**Product**
A set-screw pillow block bearing for a 40 mm shaft: a housing on two feet with a replaceable, sealed ball bearing insert.

**Who needs it and why**
Builders and repairers of conveyors, fans and farm machines. They mount two units on a plain shaft, often on frames that aren't true, and need to grease and repair them on site.

**Volume**
- 50,000 units a year.

**Must fit**
- Frame: ISO 3228, size UCP 208. Shaft axis 49.2 mm above the frame; slots 17 x 21 mm at 137 mm centres for M14 bolts.
- Shaft: plain 40 mm, h6 to h8, with no keyway or shoulder.
- Insert: ISO 9628, size UC 208. 80 mm spherical outside; inner ring 49.2 mm wide, with the sphere's centre 19 mm from one end.
- Grease gun: SAE J534 coupling.

**Size and mass**
- At most 205 mm long, 65 mm along the shaft and 120 mm high, everything included.
- At most 2.3 kg.

**Loads and duty**
- Running: 3 kN radial at 1,500 rpm for 8,000 hours (L10).
- Top speed: 3,000 rpm.
- At rest or in a jam: 16 kN toward the frame, 16 kN sideways, 10 kN away from the frame, 2 kN along the shaft.

**Use and service**
- Takes up 1.5 degrees of misalignment each way and can still be greased there.
- Locks to the shaft and releases with a hand key.
- The insert can be changed with the housing still bolted down and the shaft out.
- The insert's outside must not keep turning in the housing.

**Environment**
- Dust, chaff and splashes; -10 to 80 °C.

## Design

**What the standards leave open**

The frame, the shaft and the 80 mm sphere are fixed. I still have to choose how the insert gets into its seat and stays there, what the housing is made of, what lies between the two rings, and how grease crosses a joint that swivels. The jam loads size the housing and the balls, and the running load then has to leave enough life.

**Getting a sphere into a closed seat**

The first idea is a split housing with a bolted cap. An M8 cap bolt needs about 19 mm of iron beside the 40 mm seat radius, so the cap reaches 59 mm from the centre. The washers of the mounting bolts begin at 137/2 - 14 = 54.5 mm, so the cap would overhang them by 4.5 mm. It would also put a joint in the path of the upward load.

I keep the housing in one piece and cut two loading slots into the seat from the rear. The insert enters crosswise, with its 21 mm wide outer ring in the 25 mm slots, and is then swung upright with a bar through the bore. The inner ring's long end must pass too. Its chamfered corner lies sqrt(30.2² + 24.5²) = 38.9 mm from the centre, so the rear throat is 78.5 mm across. Once upright, the ring is overlapped by about 0.7 mm a side at the rear and 1.3 mm at the front. No circlip is needed.

The slots have to weaken something. At the bottom they would sit under the main load, and at the top they would cut the crown, where the grease enters. I put them at the sides and stop them just past the middle, so in front of them the seat is cut only by the grease groove. The price is paid under sideways load.

**The iron around it**

The seat's lowest point is 9.2 mm above the frame. If the ring simply hung between the feet, its 7.8 mm floor would span 78 mm. As a built-in beam, 34 mm wide, it would see 16,000 x 78/8 / (34 x 7.8²/6) = 450 N/mm², and grey iron breaks at about 250. So a 20 mm web runs under the ring and stands on the frame, milled level with the soles. The 16 kN then goes straight down in compression.

For the upward load, each cheek has about 250 mm² of section beside its slot: 10,000/500 = 20 N/mm² on average. Bending raises the peak. I estimate about 140 N/mm² at 12 kN with no help from the insert.

Sideways is worse. I estimate 130 N/mm² at 17.8 kN with the insert backing the bore, and up to 240 without it. Common die-cast aluminium yields at around 150, so I choose grey iron EN-GJL-250.

At 50,000 a year, green sand casting suits the shape. The parting lies in the plane of the balls, with 1.2 degrees of draft to both faces and cores for the bore and the bolt slots. The soles and web carry 2.5 mm of milling stock. The rear throat also lets the boring bar in to turn the spherical seat. The arch is 34 mm wide, so the set screws stand in front of it where a key reaches them.

**Balls and rings**

I use nine 12 mm balls on a 60 mm circle. Packed side by side they span 8 x 23.1 = 185 degrees, which just goes into the crescent between offset rings if the outer ring is sprung a little. A tenth would need 208 degrees. The static rating is about 14 x 9 x 12² N, near 18 kN; I rate it at 17.8. With nine 11 mm balls it falls to about 15.5 kN, short of the 16 required. The dynamic rating is about 29 kN.

Both rings are 100Cr6, turned from bearing tube, hardened and ground. The outer ring is hardened through. The inner ring is induction hardened only at the race and seal lands, because hard threads would crack under the set screws. Two pressed steel cage halves, riveted between the balls, keep them apart.

**Holding the shaft**

Two M8 x 1 cup-point screws sit 120 degrees apart. At 8.5 N·m each pushes with about 8.5/(0.2 x 0.008) = 5.3 kN. At 120 degrees their resultant also presses the shaft on the far side of the bore with 5.3 kN. Friction at 0.15 over the three contacts gives 2.4 kN along the shaft. Opposed screws would cancel each other and leave 1.6 kN, below the 2 kN asked.

**Dirt out, grease in**

A nitrile lip on a steel carrier rubs on a ground 53 mm land. Outside it, a pressed steel flinger turns with the inner ring and leaves 0.6 mm to the outer ring's mouth. The lip leans outward, so it shuts against dirt and lifts for spent grease.

Fresh grease comes from a bought nipple in the crown into a groove round the seat, 2.5 mm wide. It meets a 2 mm groove round the outer ring and passes a 1.5 mm hole to the balls. At 1.5 degrees the ring's groove shifts 39.5 x sin 1.5° = 1.0 mm at the top, and the two still overlap by 1.2 mm.

A 2 mm spring pin stands 1.45 mm out of the outer ring into one loading slot. If the ring creeps, the pin meets the slot's wall. The slots are cored to 86 mm so that the pin clears their floor.

**Putting it together**

1. Set the inner ring off centre, feed in the balls and spread them.
2. Rivet the cage halves round them, then grease.
3. Lay in both seals and roll the carriers' rims into the outer ring.
4. Press on the flingers, then press in the stop pin.
5. Pair insert and housing for swivel torque, push the insert in from the rear and swing it upright.
6. Fit the set screws and the nipple.

**Check against the brief**

- Frame, shaft and insert sizes: met as drawn. The bore is held to 40 mm, 0 to +0.018. The nipple head is to SAE J534.
- Size: met. 184 mm long; 27 + 30.2 = 57.2 mm along the shaft; 99.2 + 9 = 108.2 mm high with the nipple.
- Mass: met, about 2.0 kg.
- Life: met by calculation. (29.1/3)³ = 913 million turns, or 10,100 hours at 1,500 rpm.
- 3,000 rpm: to be tested. The lips rub at 8.3 m/s, and I expect most of the friction heat there.
- 16 kN toward the frame: met by the ball rating and the web only where the web bears on solid frame; proof test to follow. Many of these frames aren't true, and over a hollow the floor falls back towards the 450 N/mm² above. So each unit needs four steel shims, 70 x 20 mm, to pack the web until it bears before the bolts are tightened. They aren't in the model yet, and until they are, such frames stay open. They are to be 0.1, 0.2, 0.2 and 0.5 mm thick and fill up to 1 mm in steps of 0.1; a deeper hollow must be made good first. The floor would sag about 0.27 mm at 450 N/mm², so a last gap of 0.1 mm costs it at most 0.1/0.27 x 450 = 170.
- 16 kN sideways: to be tested. Of the radial loads this one stresses the iron most, because at each cheek only the front half of the seat is left. The slotted feet also hold by friction, so each M14 bolt must clamp with at least 16/(2 x 0.15) = 53 kN.
- 10 kN upward: to be tested, with the estimate above in hand.
- 2 kN along the shaft: to be tested. Friction covers it on paper, but the narrow rear overlap wedges the housing open as it takes thrust.
- Misalignment and greasing: met at 1.5 degrees by the groove overlap.
- Hand key: to be tested. It is a 4 mm key, but the short set screws give it only 3 mm of depth to grip.
- Insert change: the way in and out is met, provided the frame leaves room behind the housing. That a new insert swivels and grips rightly in an old seat isn't shown. Nobody can pick one by torque on site, so limits for seat and sphere that suit any pair must be worked out before release. The set screws can stay in: backed off by 1 mm, they reach sqrt(27² + 26.2²) = 37.6 mm from the centre, and the throat leaves 39.2.
- Creep: met by the pin.
- Dust, splashes and temperature: to be tested. Nitrile suits the range, but the bearing steel will rust where grease doesn't cover it; a coating or preservative for the bare ring ends has still to be chosen.
- Volume: the processes suit 50,000 a year; capacity is still to be confirmed.

Two trade-offs remain. Seat friction alone holds the alignment, so each insert has to be matched to its housing, which a repairer can't do. The set screws are only 6 mm long, flush with the ring's (52 - 40)/2 = 6 mm wall. At 10 mm they would stand about 4 mm out of the turning ring, where they can catch a sleeve. The price is a socket 3 mm deep instead of 5, which has to be tested at 8.5 N·m. The ring itself still turns with no guard, so the machine must cover it; the buyer has still to be asked for that cover.

design.py (build123d, millimetres) builds the pieces and their assembly, and ends with product, the parts list, where each made piece names the folder of its shop programs. Its other words: bodies: what moves as one, the first standing still; joins: how the copies of a body hold; joints: a tree, each at 0 in the pose drawn; holds_by: the pair that keeps a setting, or hand, or load; stops: copies that meet at the end of a range; couples: gears, screws, belts and cables; springs: their two ends; order: each copy with the way it comes from, and how far; show: about six seconds of the product at work; stands: false if it is held, hung or bolted down; mounted: what a wall, door or bench holds; set: formed after fitting; comes_out: pulls right out; planet: wheels on a carrier; part_of: the larger machine; carries: the load of its use; yearly: how many are made in a year; spec: the ratings, loads, sizes and flows of such a product; turn: leaves its place by turning; aside: pushed off its place meanwhile; fills: oil, gas, sand, potting or vacuum in a vessel, not drawn; tolerances: datums, sizes and fits that matter, by piece.

FILE: design.py
"""Two-bolt pillow block with a set-screw ball bearing insert, size UCP 208."""
from functools import cache
from math import radians, sqrt, tan

from build123d import *

# Housing, grey iron EN-GJL-250: x along the base, y along the shaft, soles on z = 0
AXIS_H = 49.2  # ISO 3228, UCP 208
BASE_L, BASE_W = 184, 54
BOLT_SPAN, SLOT_L, SLOT_W = 137, 21, 17  # ISO 3228, for M14 bolts
DRAFT = 1.2
FOOT_L, FOOT_H, FOOT_CORNER, FOOT_EDGE = 53, 14.5, 4, 1.3
PAD_H, PAD_FRONT, PAD_REAR = 18, 18.5, 15
PAD_CORNER_X, PAD_SLANT, PAD_ARC_X = 76, 2.5, 75  # the pad runs out to the front corner, and curves away from the rear one
BLEND = 1.5
LABELS, LABEL_H, LABEL_Z, LABEL_DEPTH = {-1: 32, 1: 26}, 9, 7, 1  # length of the sunk panel on the left and right foot
ARCH_R, ARCH_W, ARCH_CROWN, ARCH_EDGE, ARCH_ROOT = 50, 34, 1, 2, 1.6
FLANK_ANGLE = 2  # the flanks spread toward the feet
BELLY_R, BELLY_EDGE, SCALLOP_R, SCALLOP_X = 47.8, 1, 16, 26
WEB_W, WEB_ROOT = 20, 2  # the web ties the feet together and stands on the frame with them
RECESS_D, RECESS_Y, RECESS_CORNER, RECESS_FLARE, RECESS_TAPER = 85.6, 12, 1, 0.6, 0.2
REAR_RECESS_D = 81
OUTER_D = 80  # the sphere of a UC 208 insert (ISO 9628)
SEAT_D = OUTER_D - 0.01  # K7: its light grip holds the alignment; inserts are picked for their swivel torque
THROAT_D, THROAT_CHAMFER = 77.4, 0.5
REAR_THROAT_D = 78.5  # passes the inner ring's long end crosswise, and the seat's boring bar
LOAD_SLOT_D, LOAD_SLOT_W, LOAD_SLOT_Y, CORED_CORNER = 86, 25, -0.5, 3  # loading slots from the rear to the middle of the seat, clear of the stop pin as cast
GREASE_Y = 6.2  # plane of nipple, grooves and feed hole, ahead of the balls
SEAT_GROOVE_D, SEAT_GROOVE_W = 81, 2.5
NIPPLE_Z = AXIS_H + ARCH_R  # its taper thread seals, and the hexagon stands clear of the crown
TAP_DEPTH, TAP_DRILL, DRILL_DEPTH, DRILL_TIP = 6.5, 5.5, 9, 1  # the nipple's hole opens only into the seat's groove
NIPPLE_THREAD, NIPPLE_PITCH, NIPPLE_SHANK = 6.35, 0.907, 4.6  # 1/4-28
NIPPLE_H, NIPPLE_HEX, NIPPLE_MOUTH = 9, 8, 1.6  # head to SAE J534
NIPPLE_BORE, CHECK_BALL_D, CHECK_LIFT = 3.6, 2.5, 1.2
SPRING_D, SPRING_WIRE, SPRING_SEAT = 2.5, 0.3, 0.6 - NIPPLE_SHANK  # on the nipple's rolled lip
SOLE_STOCK = 2.5

# Insert: z along the shaft toward the set screws, balls on z = 0
BORE, INNER_W, INNER_BACK = 40.01, 49.2, 19  # ISO 9628, UC 208: the bore is 40 +0.018/0
INNER_FRONT = INNER_W - INNER_BACK
INNER_D, INNER_CHAMFER = 52, 1.5
LAND_D, LAND_RAMP = 53, 30  # the lips run on a raised land, whose ramps lead them on and stop the flingers
BALLS, BALL_D, PITCH_D = 9, 12, 60
RACE_R, RADIAL_PLAY = 0.52 * BALL_D, 0.03
INNER_RACE = (PITCH_D - BALL_D) / 2 - RADIAL_PLAY / 4 + RACE_R  # radius to the centre of the groove's arc
OUTER_RACE = (PITCH_D + BALL_D) / 2 + RADIAL_PLAY / 4 - RACE_R
OUTER_W, OUTER_CHAMFER = 21, 0.3
MOUTH_D = 70
SHOULDER_D = 67.6
SEAL_GROOVE_D, SEAL_Z, SEAL_W = 72, 7.8, 1.6
RING_GROOVE_D, RING_GROOVE_W, FEED_D = 78, 2, 1.5
PIN_D, PIN_L, PIN_Z, PIN_FLOOR = 2, 6, -6, 35
PIN_ANGLE = 10  # off the middle of its slot, so that it trails as the insert goes in
SCREW_D, SCREW_PITCH, SCREW_L, SCREW_KEY, SCREW_SOCKET = 8, 1, 6, 4, 3  # the form of ISO 4029, with the fine thread M8 x 1; flush with the ring once tight
SCREW_Z, SCREW_ANGLES, SCREW_TIP = INNER_FRONT - 8, (-10, -130), BORE / 2 + 0.1
SCREW_SINK = 9
CAGE_T, CAGE_W, CAGE_BEND, POCKET_R = 0.8, 6, 2.8, BALL_D / 2 + 0.15
RIVET_D, RIVET_HOLE, RIVET_HEAD_D, RIVET_HEAD_H = 1.5, 1.6, 2.6, 0.9
CARRIER_T, CARRIER_ID, CUP_D, CUP_BEND = 0.5, 58, MOUTH_D - 0.2, 0.5
BOND_D, BOND_T, HEEL = 62, 1, 0.3  # the rubber is bonded to the carrier's bore and outer face
LIP_D, LIP_ROOT, LIP_RISE, LIP_T, LIP_TIP = LAND_D - 0.6, CARRIER_ID / 2 - 1, 0.7, 1, 0.9
FLINGER_D, FLINGER_Z, FLINGER_BEND, COLLAR_L = 68.8, 11.3, 0.5, 2
FLINGER_T, FLINGER_BORE, SKIRT_L = 0.5, INNER_D - 0.08, 2.4
RAMP_FOOT = FLINGER_Z + FLINGER_BEND - (FLINGER_BEND + FLINGER_T) * tan(radians(LAND_RAMP / 2))  # the ramp touches the collar's bend
LAND_Z = RAMP_FOOT - (LAND_D - INNER_D) / 2 / tan(radians(LAND_RAMP))

AXIS = Location((0, 0, AXIS_H), (90, 0, 0))
BOTH_SIDES = [AXIS, AXIS * Rot(180, 0, 0)]
CHECK_APEX = NIPPLE_H + NIPPLE_MOUTH / 2 - 0.3  # of the check ball's 90 degree seat
CHECK_AT = (0, -GREASE_Y, NIPPLE_Z + CHECK_APEX - CHECK_BALL_D / sqrt(2))
SPRING_L = CHECK_AT[2] - sqrt((CHECK_BALL_D / 2) ** 2 - (SPRING_D / 2 - SPRING_WIRE) ** 2) - NIPPLE_Z - SPRING_SEAT
SPRING_AT = (0, -GREASE_Y, NIPPLE_Z + SPRING_SEAT)
FOOT_X = (BASE_L - FOOT_L) / 2
BALL_PLACES = PolarLocations(PITCH_D / 2, BALLS).locations
RIVET_PLACES = PolarLocations(PITCH_D / 2, BALLS, start_angle=180 / BALLS).locations


def drafted(x, length, z0, z1, width):
    """A block that tapers from the parting plane, y = 0, to both faces."""
    with BuildPart(mode=Mode.PRIVATE) as block:
        with BuildSketch(Plane.XZ):
            with Locations((x, (z0 + z1) / 2)):
                Rectangle(length, z1 - z0)
        extrude(amount=width / 2, both=True, taper=DRAFT)
    return block.part


def nearest(builder, *point):
    return builder.edges().sort_by_distance(point)[0]


def cast_foot():
    """The right foot with its raised bolt pad."""
    end, side = BASE_L / 2 + 4, BASE_W / 2 + 3
    with BuildPart(mode=Mode.PRIVATE) as ledges:
        with BuildSketch() as plan:
            Polygon((0, -side), (PAD_CORNER_X + PAD_SLANT, -side), (PAD_CORNER_X, -PAD_FRONT),
                    (ARCH_R + 7, -PAD_FRONT), (ARCH_R - 10, -RECESS_Y), (0, -RECESS_Y), align=None)
            fillet([v for v in plan.vertices() if -side < v.Y and v.X > 0], 2 * BLEND)
            with BuildLine():
                Polyline((PAD_ARC_X, PAD_REAR), (0, PAD_REAR), (0, side), (end, side), (end, 0))
                TangentArc((PAD_ARC_X, PAD_REAR), (end, 0), tangent=(1, 0))
            make_face()
        extrude(amount=PAD_H + 1)
        add(drafted(FOOT_X, 2 * FOOT_L, -SOLE_STOCK, FOOT_H, 2 * BASE_W), mode=Mode.SUBTRACT)
    with BuildPart(mode=Mode.PRIVATE) as foot:
        add(drafted(FOOT_X, FOOT_L, -SOLE_STOCK, PAD_H, BASE_W))
        fillet([e for e in foot.edges().filter_by(Axis.Z) if abs(e.center().Y) > PAD_REAR], FOOT_CORNER)
        add(ledges.part, mode=Mode.SUBTRACT)
        for z in (FOOT_H, PAD_H):
            fillet([nearest(foot, BOLT_SPAN / 2 - 10, y, z) for y in (-PAD_FRONT, PAD_REAR)], BLEND)
        fillet([nearest(foot, FOOT_X, y, FOOT_H) for y in (-BASE_W / 2, BASE_W / 2)], FOOT_EDGE)
    return foot.part


def cast_arch():
    """The crowned arch on straight, spreading flanks; its belly hangs between two scallops, on both sides of the web."""
    edge = ARCH_R - ARCH_CROWN
    scallop_z = AXIS_H - sqrt((BELLY_R + SCALLOP_R) ** 2 - SCALLOP_X ** 2)
    with BuildPart(mode=Mode.PRIVATE) as relief:
        with BuildSketch(Plane.XZ.offset(ARCH_W / 2)):
            Polygon((0, AXIS_H), (-SCALLOP_X, scallop_z), (SCALLOP_X, scallop_z), align=None)
            with Locations((-SCALLOP_X, scallop_z), (SCALLOP_X, scallop_z)):
                Circle(SCALLOP_R)
            with Locations((0, AXIS_H)):
                Circle(BELLY_R, mode=Mode.SUBTRACT)
        extrude(amount=-(ARCH_W - WEB_W) / 2)
        draft(relief.faces().filter_by(GeomType.CYLINDER), Plane.XZ.offset(ARCH_W / 2), -DRAFT)
        fillet(relief.faces().sort_by(Axis.Y)[-1].edges().filter_by(GeomType.LINE, reverse=True), WEB_ROOT)
        mirror(about=Plane.XZ)
    with BuildPart(mode=Mode.PRIVATE) as arch:
        with BuildSketch(Location((0, 0, AXIS_H), (0, -FLANK_ANGLE, 0))) as section:
            with BuildLine():
                Polyline((edge, ARCH_W / 2), (0, ARCH_W / 2), (0, 0), (ARCH_R, 0))
                TangentArc((ARCH_R, 0), (edge, ARCH_W / 2), tangent=Vector(0, 1).rotate(Axis.Z, DRAFT))
            make_face()
            fillet(section.vertices().sort_by_distance((edge, ARCH_W / 2))[0], ARCH_EDGE)
            mirror(about=Plane.XZ)
        revolve(axis=Axis((0, 0, AXIS_H), (0, -1, 0)), revolution_arc=180 - 2 * FLANK_ANGLE)
        extrude(arch.faces().sort_by(Axis.Z)[:2], amount=AXIS_H + 2 * SOLE_STOCK)
        Box(ARCH_R, ARCH_W, 2 * AXIS_H)
        add(drafted(0, BASE_L, -SOLE_STOCK, BASE_L, BASE_W), mode=Mode.INTERSECT)
        add(relief.part, mode=Mode.SUBTRACT)
        fillet([nearest(arch, 0, y, AXIS_H - BELLY_R) for y in (-ARCH_W / 2, ARCH_W / 2)], BELLY_EDGE)
    return arch.part


@cache
def cast_body():
    """The housing as its pattern forms it, with stock under the soles."""
    foot, arch = cast_foot(), cast_arch()
    with BuildPart(mode=Mode.PRIVATE) as body:
        add(foot)
        mirror(about=Plane.YZ)
        add(arch)
        fillet([e for e in body.edges(Select.NEW) if e.center().Z > 0], ARCH_ROOT)
        with BuildSketch(Plane.XZ.offset(BASE_W / 2)):
            for side, length in LABELS.items():
                with Locations((side * FOOT_X, LABEL_Z)):
                    RectangleRounded(length, LABEL_H, BLEND)
        extrude(amount=-LABEL_DEPTH, taper=30, mode=Mode.SUBTRACT)
    return body.part


def bore_room(bore):
    """What the main core leaves free: both recesses, the bore and the two loading slots."""
    with BuildPart(mode=Mode.PRIVATE) as slots:
        with BuildSketch(Plane.XZ.offset(-ARCH_W / 2)) as outline:
            with Locations((0, AXIS_H)):
                Circle(LOAD_SLOT_D / 2)
                Rectangle(2 * LOAD_SLOT_D, LOAD_SLOT_W, mode=Mode.INTERSECT)
            fillet(outline.vertices(), CORED_CORNER + 1)
        extrude(amount=ARCH_W / 2 - LOAD_SLOT_Y)
        draft(slots.faces().sort_by(Axis.Y)[1:-1], Plane.XZ.offset(-ARCH_W / 2), DRAFT)
        fillet(slots.edges().group_by(Axis.Y)[0], CORED_CORNER)
    with BuildPart(mode=Mode.PRIVATE) as room:
        with BuildSketch(Plane.XY.offset(AXIS_H)) as section:
            for way, r in ((-1, RECESS_D / 2), (1, REAR_RECESS_D / 2)):
                floor, face = way * RECESS_Y, way * ARCH_W / 2
                Polygon(*[(0, 0), (bore / 2, 0), (bore / 2, floor), (r - RECESS_TAPER, floor), (r, face - way * RECESS_FLARE),
                          (r + RECESS_FLARE, face), (0, face)][::way], align=None)
                fillet(section.vertices().sort_by_distance((r, floor))[0], RECESS_CORNER)
        revolve(axis=Axis((0, 0, AXIS_H), (0, 1, 0)))
        add(slots.part)
    return room.part


def bolt_slot(reach):
    """The right foot's cored slot, which runs on by reach at both ends."""
    with BuildPart(mode=Mode.PRIVATE) as slot:
        with BuildSketch(Plane.XY.offset(-SOLE_STOCK - reach)):
            with Locations((BOLT_SPAN / 2, 0)):
                SlotOverall(SLOT_L, SLOT_W)
        extrude(amount=SOLE_STOCK + PAD_H + 2 * reach)
    return slot.part


def make_housing():
    with BuildPart() as housing:
        add(cast_body())
        add(bore_room(THROAT_D), mode=Mode.SUBTRACT)
        slot = bolt_slot(1)
        add([slot, slot.mirror(Plane.YZ)], mode=Mode.SUBTRACT)
        split(bisect_by=Plane.XY)
        with Locations(AXIS):
            Sphere(SEAT_D / 2, mode=Mode.SUBTRACT)
            Cylinder(REAR_THROAT_D / 2, ARCH_W / 2, align=(Align.CENTER, Align.CENTER, Align.MAX), mode=Mode.SUBTRACT)
            with Locations((0, 0, GREASE_Y)):
                Cylinder(SEAT_GROOVE_D / 2, SEAT_GROOVE_W, mode=Mode.SUBTRACT)
            with Locations((0, 0, RECESS_Y - THROAT_CHAMFER / 2)):
                Cone(THROAT_D / 2, THROAT_D / 2 + THROAT_CHAMFER, THROAT_CHAMFER, mode=Mode.SUBTRACT)
        with Locations((0, -GREASE_Y, NIPPLE_Z)):
            Hole(NIPPLE_THREAD / 2, depth=TAP_DEPTH)
        with Locations((0, -GREASE_Y, NIPPLE_Z - DRILL_DEPTH)):
            Cylinder(TAP_DRILL / 2, DRILL_DEPTH, align=(Align.CENTER, Align.CENTER, Align.MIN), mode=Mode.SUBTRACT)
            Cone(0, TAP_DRILL / 2, DRILL_TIP, align=(Align.CENTER, Align.CENTER, Align.MAX), mode=Mode.SUBTRACT)
    return housing.part


def pin_place(radius):
    return Rot(0, 0, PIN_ANGLE) * Location((radius, 0, PIN_Z), (0, 90, 0))


def make_outer_ring():
    with BuildPart() as ring:
        with BuildSketch(Plane.XZ) as section:
            Circle(OUTER_D / 2)
            Rectangle(OUTER_D, OUTER_W, align=(Align.MIN, Align.CENTER), mode=Mode.INTERSECT)
            Rectangle(MOUTH_D, OUTER_W, mode=Mode.SUBTRACT)
            chamfer(section.vertices(), OUTER_CHAMFER)
            with Locations((SHOULDER_D / 2, 0)):
                Rectangle(MOUTH_D - SHOULDER_D, 2 * SEAL_Z, align=(Align.MIN, Align.CENTER))
            with Locations((0, SEAL_Z + SEAL_W / 2), (0, -SEAL_Z - SEAL_W / 2)):
                SlotOverall(SEAL_GROOVE_D, SEAL_W, mode=Mode.SUBTRACT)
            with Locations((OUTER_RACE, 0)):
                Circle(RACE_R, mode=Mode.SUBTRACT)
            with Locations((RING_GROOVE_D / 2, GREASE_Y)):
                Rectangle(2, RING_GROOVE_W, align=(Align.MIN, Align.CENTER), mode=Mode.SUBTRACT)
        revolve(axis=Axis.Z)
        with Locations(Location((0, OUTER_D / 2, GREASE_Y), (-90, 0, 0))):
            Hole(FEED_D / 2, depth=(OUTER_D - PITCH_D) / 2)
        with Locations(pin_place(OUTER_D / 2)):
            Hole(PIN_D / 2, depth=OUTER_D / 2 - PIN_FLOOR)
    return ring.part


def screw_places(radius):
    return [Rot(0, 0, angle) * Location((radius, 0, SCREW_Z), (0, 90, 0)) for angle in SCREW_ANGLES]


def make_inner_ring():
    with BuildPart() as ring:
        with BuildSketch(Plane.XZ) as section:
            with Locations((BORE / 2, -INNER_BACK)):
                Rectangle((INNER_D - BORE) / 2, INNER_W, align=Align.MIN)
            chamfer(section.vertices(), INNER_CHAMFER)
            Polygon((INNER_D / 2, -RAMP_FOOT), (LAND_D / 2, -LAND_Z), (LAND_D / 2, LAND_Z), (INNER_D / 2, RAMP_FOOT), align=None)
            with Locations((INNER_RACE, 0)):
                Circle(RACE_R, mode=Mode.SUBTRACT)
        revolve(axis=Axis.Z)
        with Locations(*screw_places(INNER_D / 2)):
            CounterSinkHole(SCREW_D / 2, SCREW_SINK / 2, depth=INNER_D - BORE, counter_sink_angle=90)
    return ring.part


def cage_form(lift):
    """All that lies under a cage half's inner face (lift 0) or outer face (lift CAGE_T)."""
    with BuildPart(mode=Mode.PRIVATE) as dome:
        with BuildSketch(Plane.XZ) as section:
            Circle(POCKET_R + lift)
            with Locations((0, lift)):
                Rectangle(POCKET_R + 3, POCKET_R, align=(Align.MIN, Align.MAX))
            split(bisect_by=Plane.YZ)
            fillet(section.vertices().sort_by_distance((POCKET_R, lift))[0], CAGE_BEND + CAGE_T - lift)
        revolve(axis=Axis.Z)
    with BuildPart(mode=Mode.PRIVATE) as form:
        with Locations((0, 0, lift)):
            Cylinder(PITCH_D, BALL_D, align=(Align.CENTER, Align.CENTER, Align.MAX))
        with Locations(*BALL_PLACES):
            add(dome.part)
    return form.part


def make_cage_half():
    with BuildPart() as cage:
        with BuildSketch():
            Circle((PITCH_D + CAGE_W) / 2)
            Circle((PITCH_D - CAGE_W) / 2, mode=Mode.SUBTRACT)
            with Locations(*RIVET_PLACES):
                Circle(RIVET_HOLE / 2, mode=Mode.SUBTRACT)
        extrude(amount=BALL_D)
        add(cage_form(CAGE_T), mode=Mode.INTERSECT)
        add(cage_form(0), mode=Mode.SUBTRACT)
    return cage.part


def make_seal_carrier():
    """As crimped: its rim is rolled out into the outer ring's groove, which it fills; z = 0 lies on the ring's shoulder."""
    curl = SEAL_W / 2
    centre = SEAL_GROOVE_D / 2 - curl
    with BuildPart() as carrier:
        with BuildSketch(Plane.XZ):
            with Locations((centre, curl)):
                Circle(curl)
                Circle(curl - CARRIER_T, mode=Mode.SUBTRACT)
            split(bisect_by=Plane.YZ.offset(centre))
            with Locations((CARRIER_ID / 2, 0)):
                Rectangle(centre - CARRIER_ID / 2, CARRIER_T, align=Align.MIN)
        revolve(axis=Axis.Z)
    return carrier.part


def carrier_cup():
    """The carrier before it is crimped: a shallow cup that slips through the outer ring's mouth."""
    bore, rim, t = CARRIER_ID / 2, CUP_D / 2, CARRIER_T
    with BuildPart(mode=Mode.PRIVATE) as cup:
        with BuildSketch(Plane.XZ) as section:
            Polygon((bore, 0), (rim, 0), (rim, SEAL_W), (rim - t, SEAL_W), (rim - t, t), (bore, t), align=None)
            for corner, radius in (((rim, 0), CUP_BEND + t), ((rim - t, t), CUP_BEND)):
                fillet(section.vertices().sort_by_distance(corner)[0], radius)
        revolve(axis=Axis.Z)
        edge = cup.faces().sort_by(Axis.Z)[-1]
        extrude(edge, amount=(make_seal_carrier().volume - cup.part.volume) / edge.area)
    return cup.part


def make_seal():
    """The lip leans outward: it shuts against dirt, and lifts to let spent grease out."""
    bore, bond, top = CARRIER_ID / 2, BOND_D / 2, CARRIER_T + BOND_T
    with BuildPart() as seal:
        with BuildSketch(Plane.XZ):
            Polygon((LIP_D / 2, LIP_RISE), (LIP_ROOT, -HEEL), (bore - HEEL, -HEEL), (bore, 0), (bore, CARRIER_T), (bond, CARRIER_T), (bond, top),
                    (bore, top), (LIP_ROOT, LIP_T - HEEL), (LIP_D / 2, LIP_RISE + LIP_TIP), align=None)
        revolve(axis=Axis.Z)
    return seal.part


def make_flinger():
    """A disc with a collar turned outward and a skirt turned inward; z = 0 is its outer face."""
    bore, rim, t = FLINGER_BORE / 2, FLINGER_D / 2, FLINGER_T
    with BuildPart() as flinger:
        with BuildSketch(Plane.XZ) as section:
            Polygon((bore, COLLAR_L), (bore, -t), (rim - t, -t), (rim - t, -SKIRT_L), (rim, -SKIRT_L), (rim, 0), (bore + t, 0), (bore + t, COLLAR_L), align=None)
            for corners, radius in ((((bore, -t), (rim, 0)), FLINGER_BEND + t), (((bore + t, 0), (rim - t, -t)), FLINGER_BEND)):
                fillet([section.vertices().sort_by_distance(corner)[0] for corner in corners], radius)
        revolve(axis=Axis.Z)
    return flinger.part


def make_ball():
    with BuildPart() as ball:
        Sphere(BALL_D / 2)
    return ball.part


def make_rivet():
    rim, grip = RIVET_HEAD_D / 2, 2 * CAGE_T
    with BuildPart() as rivet:
        with BuildSketch(Plane.XZ):
            with BuildLine():
                Polyline((rim, 0), (RIVET_D / 2, 0), (RIVET_D / 2, -grip), (rim, -grip))
                spine = Line((0, RIVET_HEAD_H), (0, -grip - RIVET_HEAD_H))
                TangentArc(spine @ 0, (rim, 0), tangent=(1, 0))
                TangentArc(spine @ 1, (rim, -grip), tangent=(1, 0))
            make_face()
        revolve(axis=Axis.Z)
    return rivet.part


def make_stop_pin():
    """ISO 8752 spring pin, as it sits in its hole."""
    with BuildPart() as pin:
        Cylinder(PIN_D / 2, PIN_L, align=(Align.CENTER, Align.CENTER, Align.MIN))
        chamfer(pin.edges().filter_by(GeomType.CIRCLE), 0.2)
        Hole(PIN_D / 2 - 0.4)
        Box(0.2, PIN_D, PIN_L, align=(Align.CENTER, Align.MIN, Align.MIN), mode=Mode.SUBTRACT)
    return pin.part


def make_set_screw():
    """ISO 4029: cup point on z = 0, hexagon socket on top."""
    r = SCREW_D / 2
    with BuildPart() as screw:
        with BuildSketch(Plane.XZ):
            Polygon((0, 1.2), (2.2, 0), (2.5, 0), (r, 1.5), (r, SCREW_L - 0.6), (r - 0.6, SCREW_L), (0, SCREW_L), align=None)
        revolve(axis=Axis.Z)
        with BuildSketch(Plane.XY.offset(SCREW_L)):
            RegularPolygon(SCREW_KEY / 2, 6, major_radius=False)
        extrude(amount=-SCREW_SOCKET, mode=Mode.SUBTRACT)
    return screw.part


def make_grease_nipple():
    """Straight nipple; z = 0 is the underside of its hexagon. Its spring holds the check ball up against the cone under the mouth."""
    shank, bore, mouth = NIPPLE_THREAD / 2, NIPPLE_BORE / 2, NIPPLE_MOUTH / 2
    lip = SPRING_D / 2 - SPRING_WIRE
    with BuildPart() as nipple:
        with BuildSketch(Plane.XZ):
            with BuildLine():
                Polyline((3.25, 6.2), (3.25, 5.6), (2.5, 4.9), (2.5, 4.5), (3.6, 2.9), (4, 2.7), (4.6, 2.3), (4.6, 0),
                         (shank, 0), (shank, 0.5 - NIPPLE_SHANK), (shank - 0.5, -NIPPLE_SHANK),
                         (lip, -NIPPLE_SHANK), (lip, SPRING_SEAT), (bore, SPRING_SEAT), (bore, CHECK_APEX - bore), (mouth, CHECK_APEX - mouth), (mouth, NIPPLE_H), (2.3, NIPPLE_H))
                TangentArc((3.25, 6.2), (2.3, NIPPLE_H), tangent=(0, 1))
            make_face()
        revolve(axis=Axis.Z)
        with BuildSketch():
            RegularPolygon(NIPPLE_HEX / 2, 6, major_radius=False)
        extrude(amount=NIPPLE_H + 1, both=True, mode=Mode.INTERSECT)
    return nipple.part


def make_check_ball():
    with BuildPart() as ball:
        Sphere(CHECK_BALL_D / 2)
    return ball.part


def make_check_spring():
    with BuildPart() as spring:
        with BuildSketch():
            Circle(SPRING_D / 2)
            Circle(SPRING_D / 2 - SPRING_WIRE, mode=Mode.SUBTRACT)
        extrude(amount=SPRING_L)
    return spring.part


if __name__ == "__main__":
    ball, cage_half, rivet, set_screw = make_ball(), make_cage_half(), make_rivet(), make_set_screw()
    carrier, seal, flinger = make_seal_carrier(), make_seal(), make_flinger()
    assembly = Compound(children=[
        Location((0, 0, 0)) * make_housing(),  # Housing-1
        AXIS * make_outer_ring(),  # Outer ring-1
        AXIS * make_inner_ring(),  # Inner ring-1
        *[AXIS * place * ball for place in BALL_PLACES],  # Ball
        *[side * cage_half for side in BOTH_SIDES],  # Cage half
        *[AXIS * place * Pos(0, 0, CAGE_T) * rivet for place in RIVET_PLACES],  # Rivet
        *[side * Pos(0, 0, SEAL_Z) * carrier for side in BOTH_SIDES],  # Seal carrier
        *[side * Pos(0, 0, SEAL_Z) * seal for side in BOTH_SIDES],  # Seal
        *[side * Pos(0, 0, FLINGER_Z) * flinger for side in BOTH_SIDES],  # Flinger
        AXIS * pin_place(PIN_FLOOR) * make_stop_pin(),  # Stop pin-1
        *[AXIS * place * set_screw for place in screw_places(SCREW_TIP)],  # Set screw
        Location((0, -GREASE_Y, NIPPLE_Z)) * make_grease_nipple(),  # Grease nipple-1
        Location(CHECK_AT) * make_check_ball(),  # Check ball-1
        Location(SPRING_AT) * make_check_spring(),  # Check spring-1
    ])

CENTRE, FRONT, REAR = [0, 0, AXIS_H], [0, -1, 0], [0, 1, 0]
SCREW_WAYS = [list((AXIS * place).z_axis.direction) for place in screw_places(SCREW_TIP)]
SCREW_TIPS = [list((AXIS * place).position) for place in screw_places(SCREW_TIP)]
BALL_NAMES, RIVET_NAMES = ([f"{name}-{n + 1}" for n in range(BALLS)] for name in ("Ball", "Rivet"))
CAGE_RATIO = (1 - BALL_D / PITCH_D) / 2
BALL_RATIO = -CAGE_RATIO * (PITCH_D + BALL_D) / BALL_D
STATIC_RATING, UPWARD_RATING, THRUST = 17800, 12000, 3000  # N, at rest: toward the base and sideways, away from the base, along the shaft
NIPPLE = "straight grease nipple SAE J534 1/4-28 taper thread with spring-loaded check ball"
CREEP = [wall - PIN_ANGLE for wall in (-15.9, 15.9)]  # degrees that the outer ring can turn until its pin meets the slot's walls
FILL_ORDER = sorted(range(BALLS), key=lambda n: -min(n, BALLS - n))  # the farthest from the wide side goes in first

product = {
    "name": "Pillow block bearing UCP 208, set-screw locking",
    "yearly": 50000,
    "pieces": {
        "Housing": {"folder": "housing", "material": "cast iron", "finish": "#161415 gloss paint"},
        "Outer ring": {"folder": "outer_ring", "material": "bearing steel 100Cr6", "finish": "polished steel"},
        "Inner ring": {"folder": "inner_ring", "material": "bearing steel 100Cr6", "finish": "polished steel",
                       "threads": [{"male": False, "d": SCREW_D, "pitch": SCREW_PITCH, "from": list(a.position), "to": list(b.position)}
                                   for a, b in zip(screw_places(INNER_D / 2), screw_places(BORE / 2))]},
        "Cage half": {"folder": "cage_half", "material": "steel DC01", "finish": "steel"},
        "Seal carrier": {"folder": "seal_carrier", "material": "steel DC01", "finish": "steel", "set": True},
        "Seal": {"folder": "seal", "material": "rubber NBR", "finish": "black rubber"},
        "Flinger": {"folder": "flinger", "material": "steel DC01", "finish": "zinc steel"},
        "Ball": {"bought": f"BALL {BALL_D}"},
        "Rivet": {"bought": f"RIVET {RIVET_D}x{2 * CAGE_T}"},
        "Stop pin": {"bought": f"slotted spring pin ISO 8752 {PIN_D} x {PIN_L}", "material": "spring steel", "finish": "blackened steel"},
        "Set screw": {"bought": "cup point socket set screw ISO 4029 M8x1 x 6, 45H", "material": "alloy steel 42CrMo4", "finish": "blackened steel",
                      "threads": [{"male": True, "d": SCREW_D, "pitch": SCREW_PITCH, "from": [0, 0, SCREW_L], "to": [0, 0, 0]}]},
        "Grease nipple": {"bought": NIPPLE, "material": "free-cutting steel 11SMnPb30", "finish": "zinc steel",
                          "threads": [{"male": True, "d": NIPPLE_THREAD, "pitch": NIPPLE_PITCH, "from": [0, 0, 0], "to": [0, 0, -NIPPLE_SHANK]}]},
        "Check ball": {"bought": NIPPLE, "material": "bearing steel 100Cr6", "finish": "chrome"},
        "Check spring": {"bought": NIPPLE, "material": "spring steel", "finish": "steel"},
    },
    "bodies": {
        "housing": ["Housing-1", "Grease nipple-1"],
        "outer": ["Outer ring-1", "Stop pin-1", "Seal-1", "Seal-2", "Seal carrier-1", "Seal carrier-2"],
        "inner": ["Inner ring-1", "Flinger-1", "Flinger-2"],
        "cage": ["Cage half-1", "Cage half-2", *RIVET_NAMES],
        **{name.lower(): [name] for name in BALL_NAMES},
        "screw 1": ["Set screw-1"],
        "screw 2": ["Set screw-2"],
        "check ball": ["Check ball-1"],
    },
    "joins": [
        ["Stop pin-1", "Outer ring-1", "press"],
        *[[f"Seal-{n}", f"Seal carrier-{n}", "overmould"] for n in (1, 2)],
        *[[f"Seal carrier-{n}", "Outer ring-1", "crimp"] for n in (1, 2)],
        *[[f"Flinger-{n}", "Inner ring-1", "press"] for n in (1, 2)],
    ],
    "joints": [
        # Tilt and lean have no stop: 5 degrees is their working range, 2 with regreasing; without a shaft the insert swings right out
        {"name": "align", "type": "ball", "on": "housing", "moves": "outer", "at": CENTRE, "axis": FRONT,
         "range": {"tilt": [-5, 5], "lean": [-5, 5], "turn": CREEP}, "holds_by": ["Outer ring-1", "Housing-1"]},
        {"name": "shaft", "type": "hinge", "on": "outer", "moves": "inner", "at": CENTRE, "axis": FRONT},
        {"name": "cage", "type": "hinge", "on": "outer", "moves": "cage", "at": CENTRE, "axis": FRONT},
        # The balls lie free in their pockets and roll about any axis
        *[{"name": name.lower(), "type": "hinge", "on": "cage", "moves": name.lower(), "at": list((AXIS * place).position), "axis": FRONT}
          for name, place in zip(BALL_NAMES, BALL_PLACES)],
        # The host machine's shaft ends the screws' way in, about a tenth of a turn from here
        *[{"name": f"lock {n + 1}", "type": "screw", "on": "inner", "moves": f"screw {n + 1}", "at": SCREW_TIPS[n], "axis": [-v for v in SCREW_WAYS[n]],
           "pitch": SCREW_PITCH, "range": [-7 * 360, 360], "comes_out": True} for n in (0, 1)],
        {"name": "check valve", "type": "slide", "on": "housing", "moves": "check ball", "at": CHECK_AT, "axis": [0, 0, -1], "range": [0, CHECK_LIFT],
         "holds_by": "load"},
    ],
    "stops": [{"joint": "align.turn", "at": at, "between": ["Stop pin-1", "Housing-1"]} for at in CREEP],
    "springs": [{"copy": "Check spring-1", "from": ["housing", SPRING_AT], "to": ["check ball", [0, -GREASE_Y, SPRING_AT[2] + SPRING_L]]}],
    "couples": [
        {"follows": "cage", "drive": "shaft", "ratio": CAGE_RATIO, "between": ["Ball-1", "Outer ring-1"], "friction": True, "planet": True},
        *[{"follows": name.lower(), "drive": "shaft", "ratio": BALL_RATIO, "between": [name, "Inner ring-1"], "friction": True, "planet": True} for name in BALL_NAMES],
    ],
    "order": [
        {"put": ["Housing-1"]},
        # The rubber is not slid onto its carrier but cured onto it in the mould
        *[{"group": f"seal {n}", "steps": [{"put": [f"Seal carrier-{n}"]}, {"put": [f"Seal-{n}"], "from": way, "travel": 10}]} for n, way in ((1, REAR), (2, FRONT))],
        {"group": "insert", "steps": [
            {"put": ["Outer ring-1"]},
            {"put": ["Inner ring-1"], "from": FRONT, "travel": 40},
            # All the balls go into the crescent, the last with the outer ring sprung a little, and only then are they spread
            *[{"put": [BALL_NAMES[n]], "turn": {"at": CENTRE, "axis": FRONT, "angle": 180 - (180 + n * 360 / BALLS) % 360},
               "aside": {"Inner ring-1": [-6, 0, 0]}, "path": [[-3, 0, 0], [0, -45, 0]]} for n in FILL_ORDER],
            {"put": ["Cage half-1"], "from": FRONT, "travel": 40},
            {"put": ["Cage half-2"], "from": REAR, "travel": 30},
            # The rivets go in with one head and get the other in a press; the grease goes in next
            {"put": RIVET_NAMES, "from": FRONT, "travel": 40},
            # Each carrier is rolled into its groove before the flinger covers it
            {"put": ["@seal 1"], "from": FRONT, "travel": 30},
            {"put": ["@seal 2"], "from": REAR, "travel": 20},
            {"put": ["Flinger-1"], "from": FRONT, "travel": 30},
            {"put": ["Flinger-2"], "from": REAR, "travel": 20},
            {"put": ["Stop pin-1"], "from": list((AXIS * pin_place(PIN_FLOOR)).z_axis.direction), "travel": 10},
        ]},
        {"put": ["@insert"], "turn": {"at": CENTRE, "axis": [1, 0, 0], "angle": -90}, "path": [[0, 70, 0]]},
        *[{"put": [f"Set screw-{n + 1}"], "from": SCREW_WAYS[n], "travel": 10} for n in (0, 1)],
        {"put": ["Grease nipple-1", "Check ball-1", "Check spring-1"], "from": [0, 0, 1], "travel": 15},
    ],
    "show": [
        {"move": {"align.tilt": 4}, "seconds": 0.7},
        {"move": {"align.tilt": 0}, "seconds": 0.7},
        {"move": {"lock 1": 180, "lock 2": 180}, "seconds": 1},
        {"move": {"shaft": 900}, "seconds": 4, "steady": True},
    ],
    "mounted": ["Housing-1"],
    "stands": False,
    "part_of": "conveyor or fan shaft line",
    "carries": [{"on": ["Inner ring-1"], "newtons": STATIC_RATING}],
    # The flinger's collar grips the inner ring at both ends of its band
    "tolerances": {"Flinger": {"features": [{"at": [FLINGER_BORE / 2, 0, (FLINGER_BEND + COLLAR_L) / 2], "size": [-0.09, 0.03]}]}},
    "fills": [{"in": "Outer ring-1", "of": "lithium grease", "litres": 0.006}],
    "spec": {
        "size": [BASE_L, BASE_W / 2 + INNER_FRONT, None],
        "grams": 2000,
        "mates": [["Housing-1", "UCP 208"]],
        "loads": [{"on": "Inner ring-1", "newtons": newtons, "way": way, "at": CENTRE} for newtons, way in (
            (STATIC_RATING, [0, 0, -1]), (STATIC_RATING, [1, 0, 0]), (UPWARD_RATING, [0, 0, 1]), (THRUST, REAR))],
        "flows": [{"of": "grease", "bar": 2, "in": [0, -GREASE_Y, NIPPLE_Z + NIPPLE_H - 0.01], "out": [0, -GREASE_Y, AXIS_H + SHOULDER_D / 2 - 0.5],
                   "open": {"check valve": CHECK_LIFT}, "shut": {"check valve": 0}, "bore": FEED_D}],
    },
}
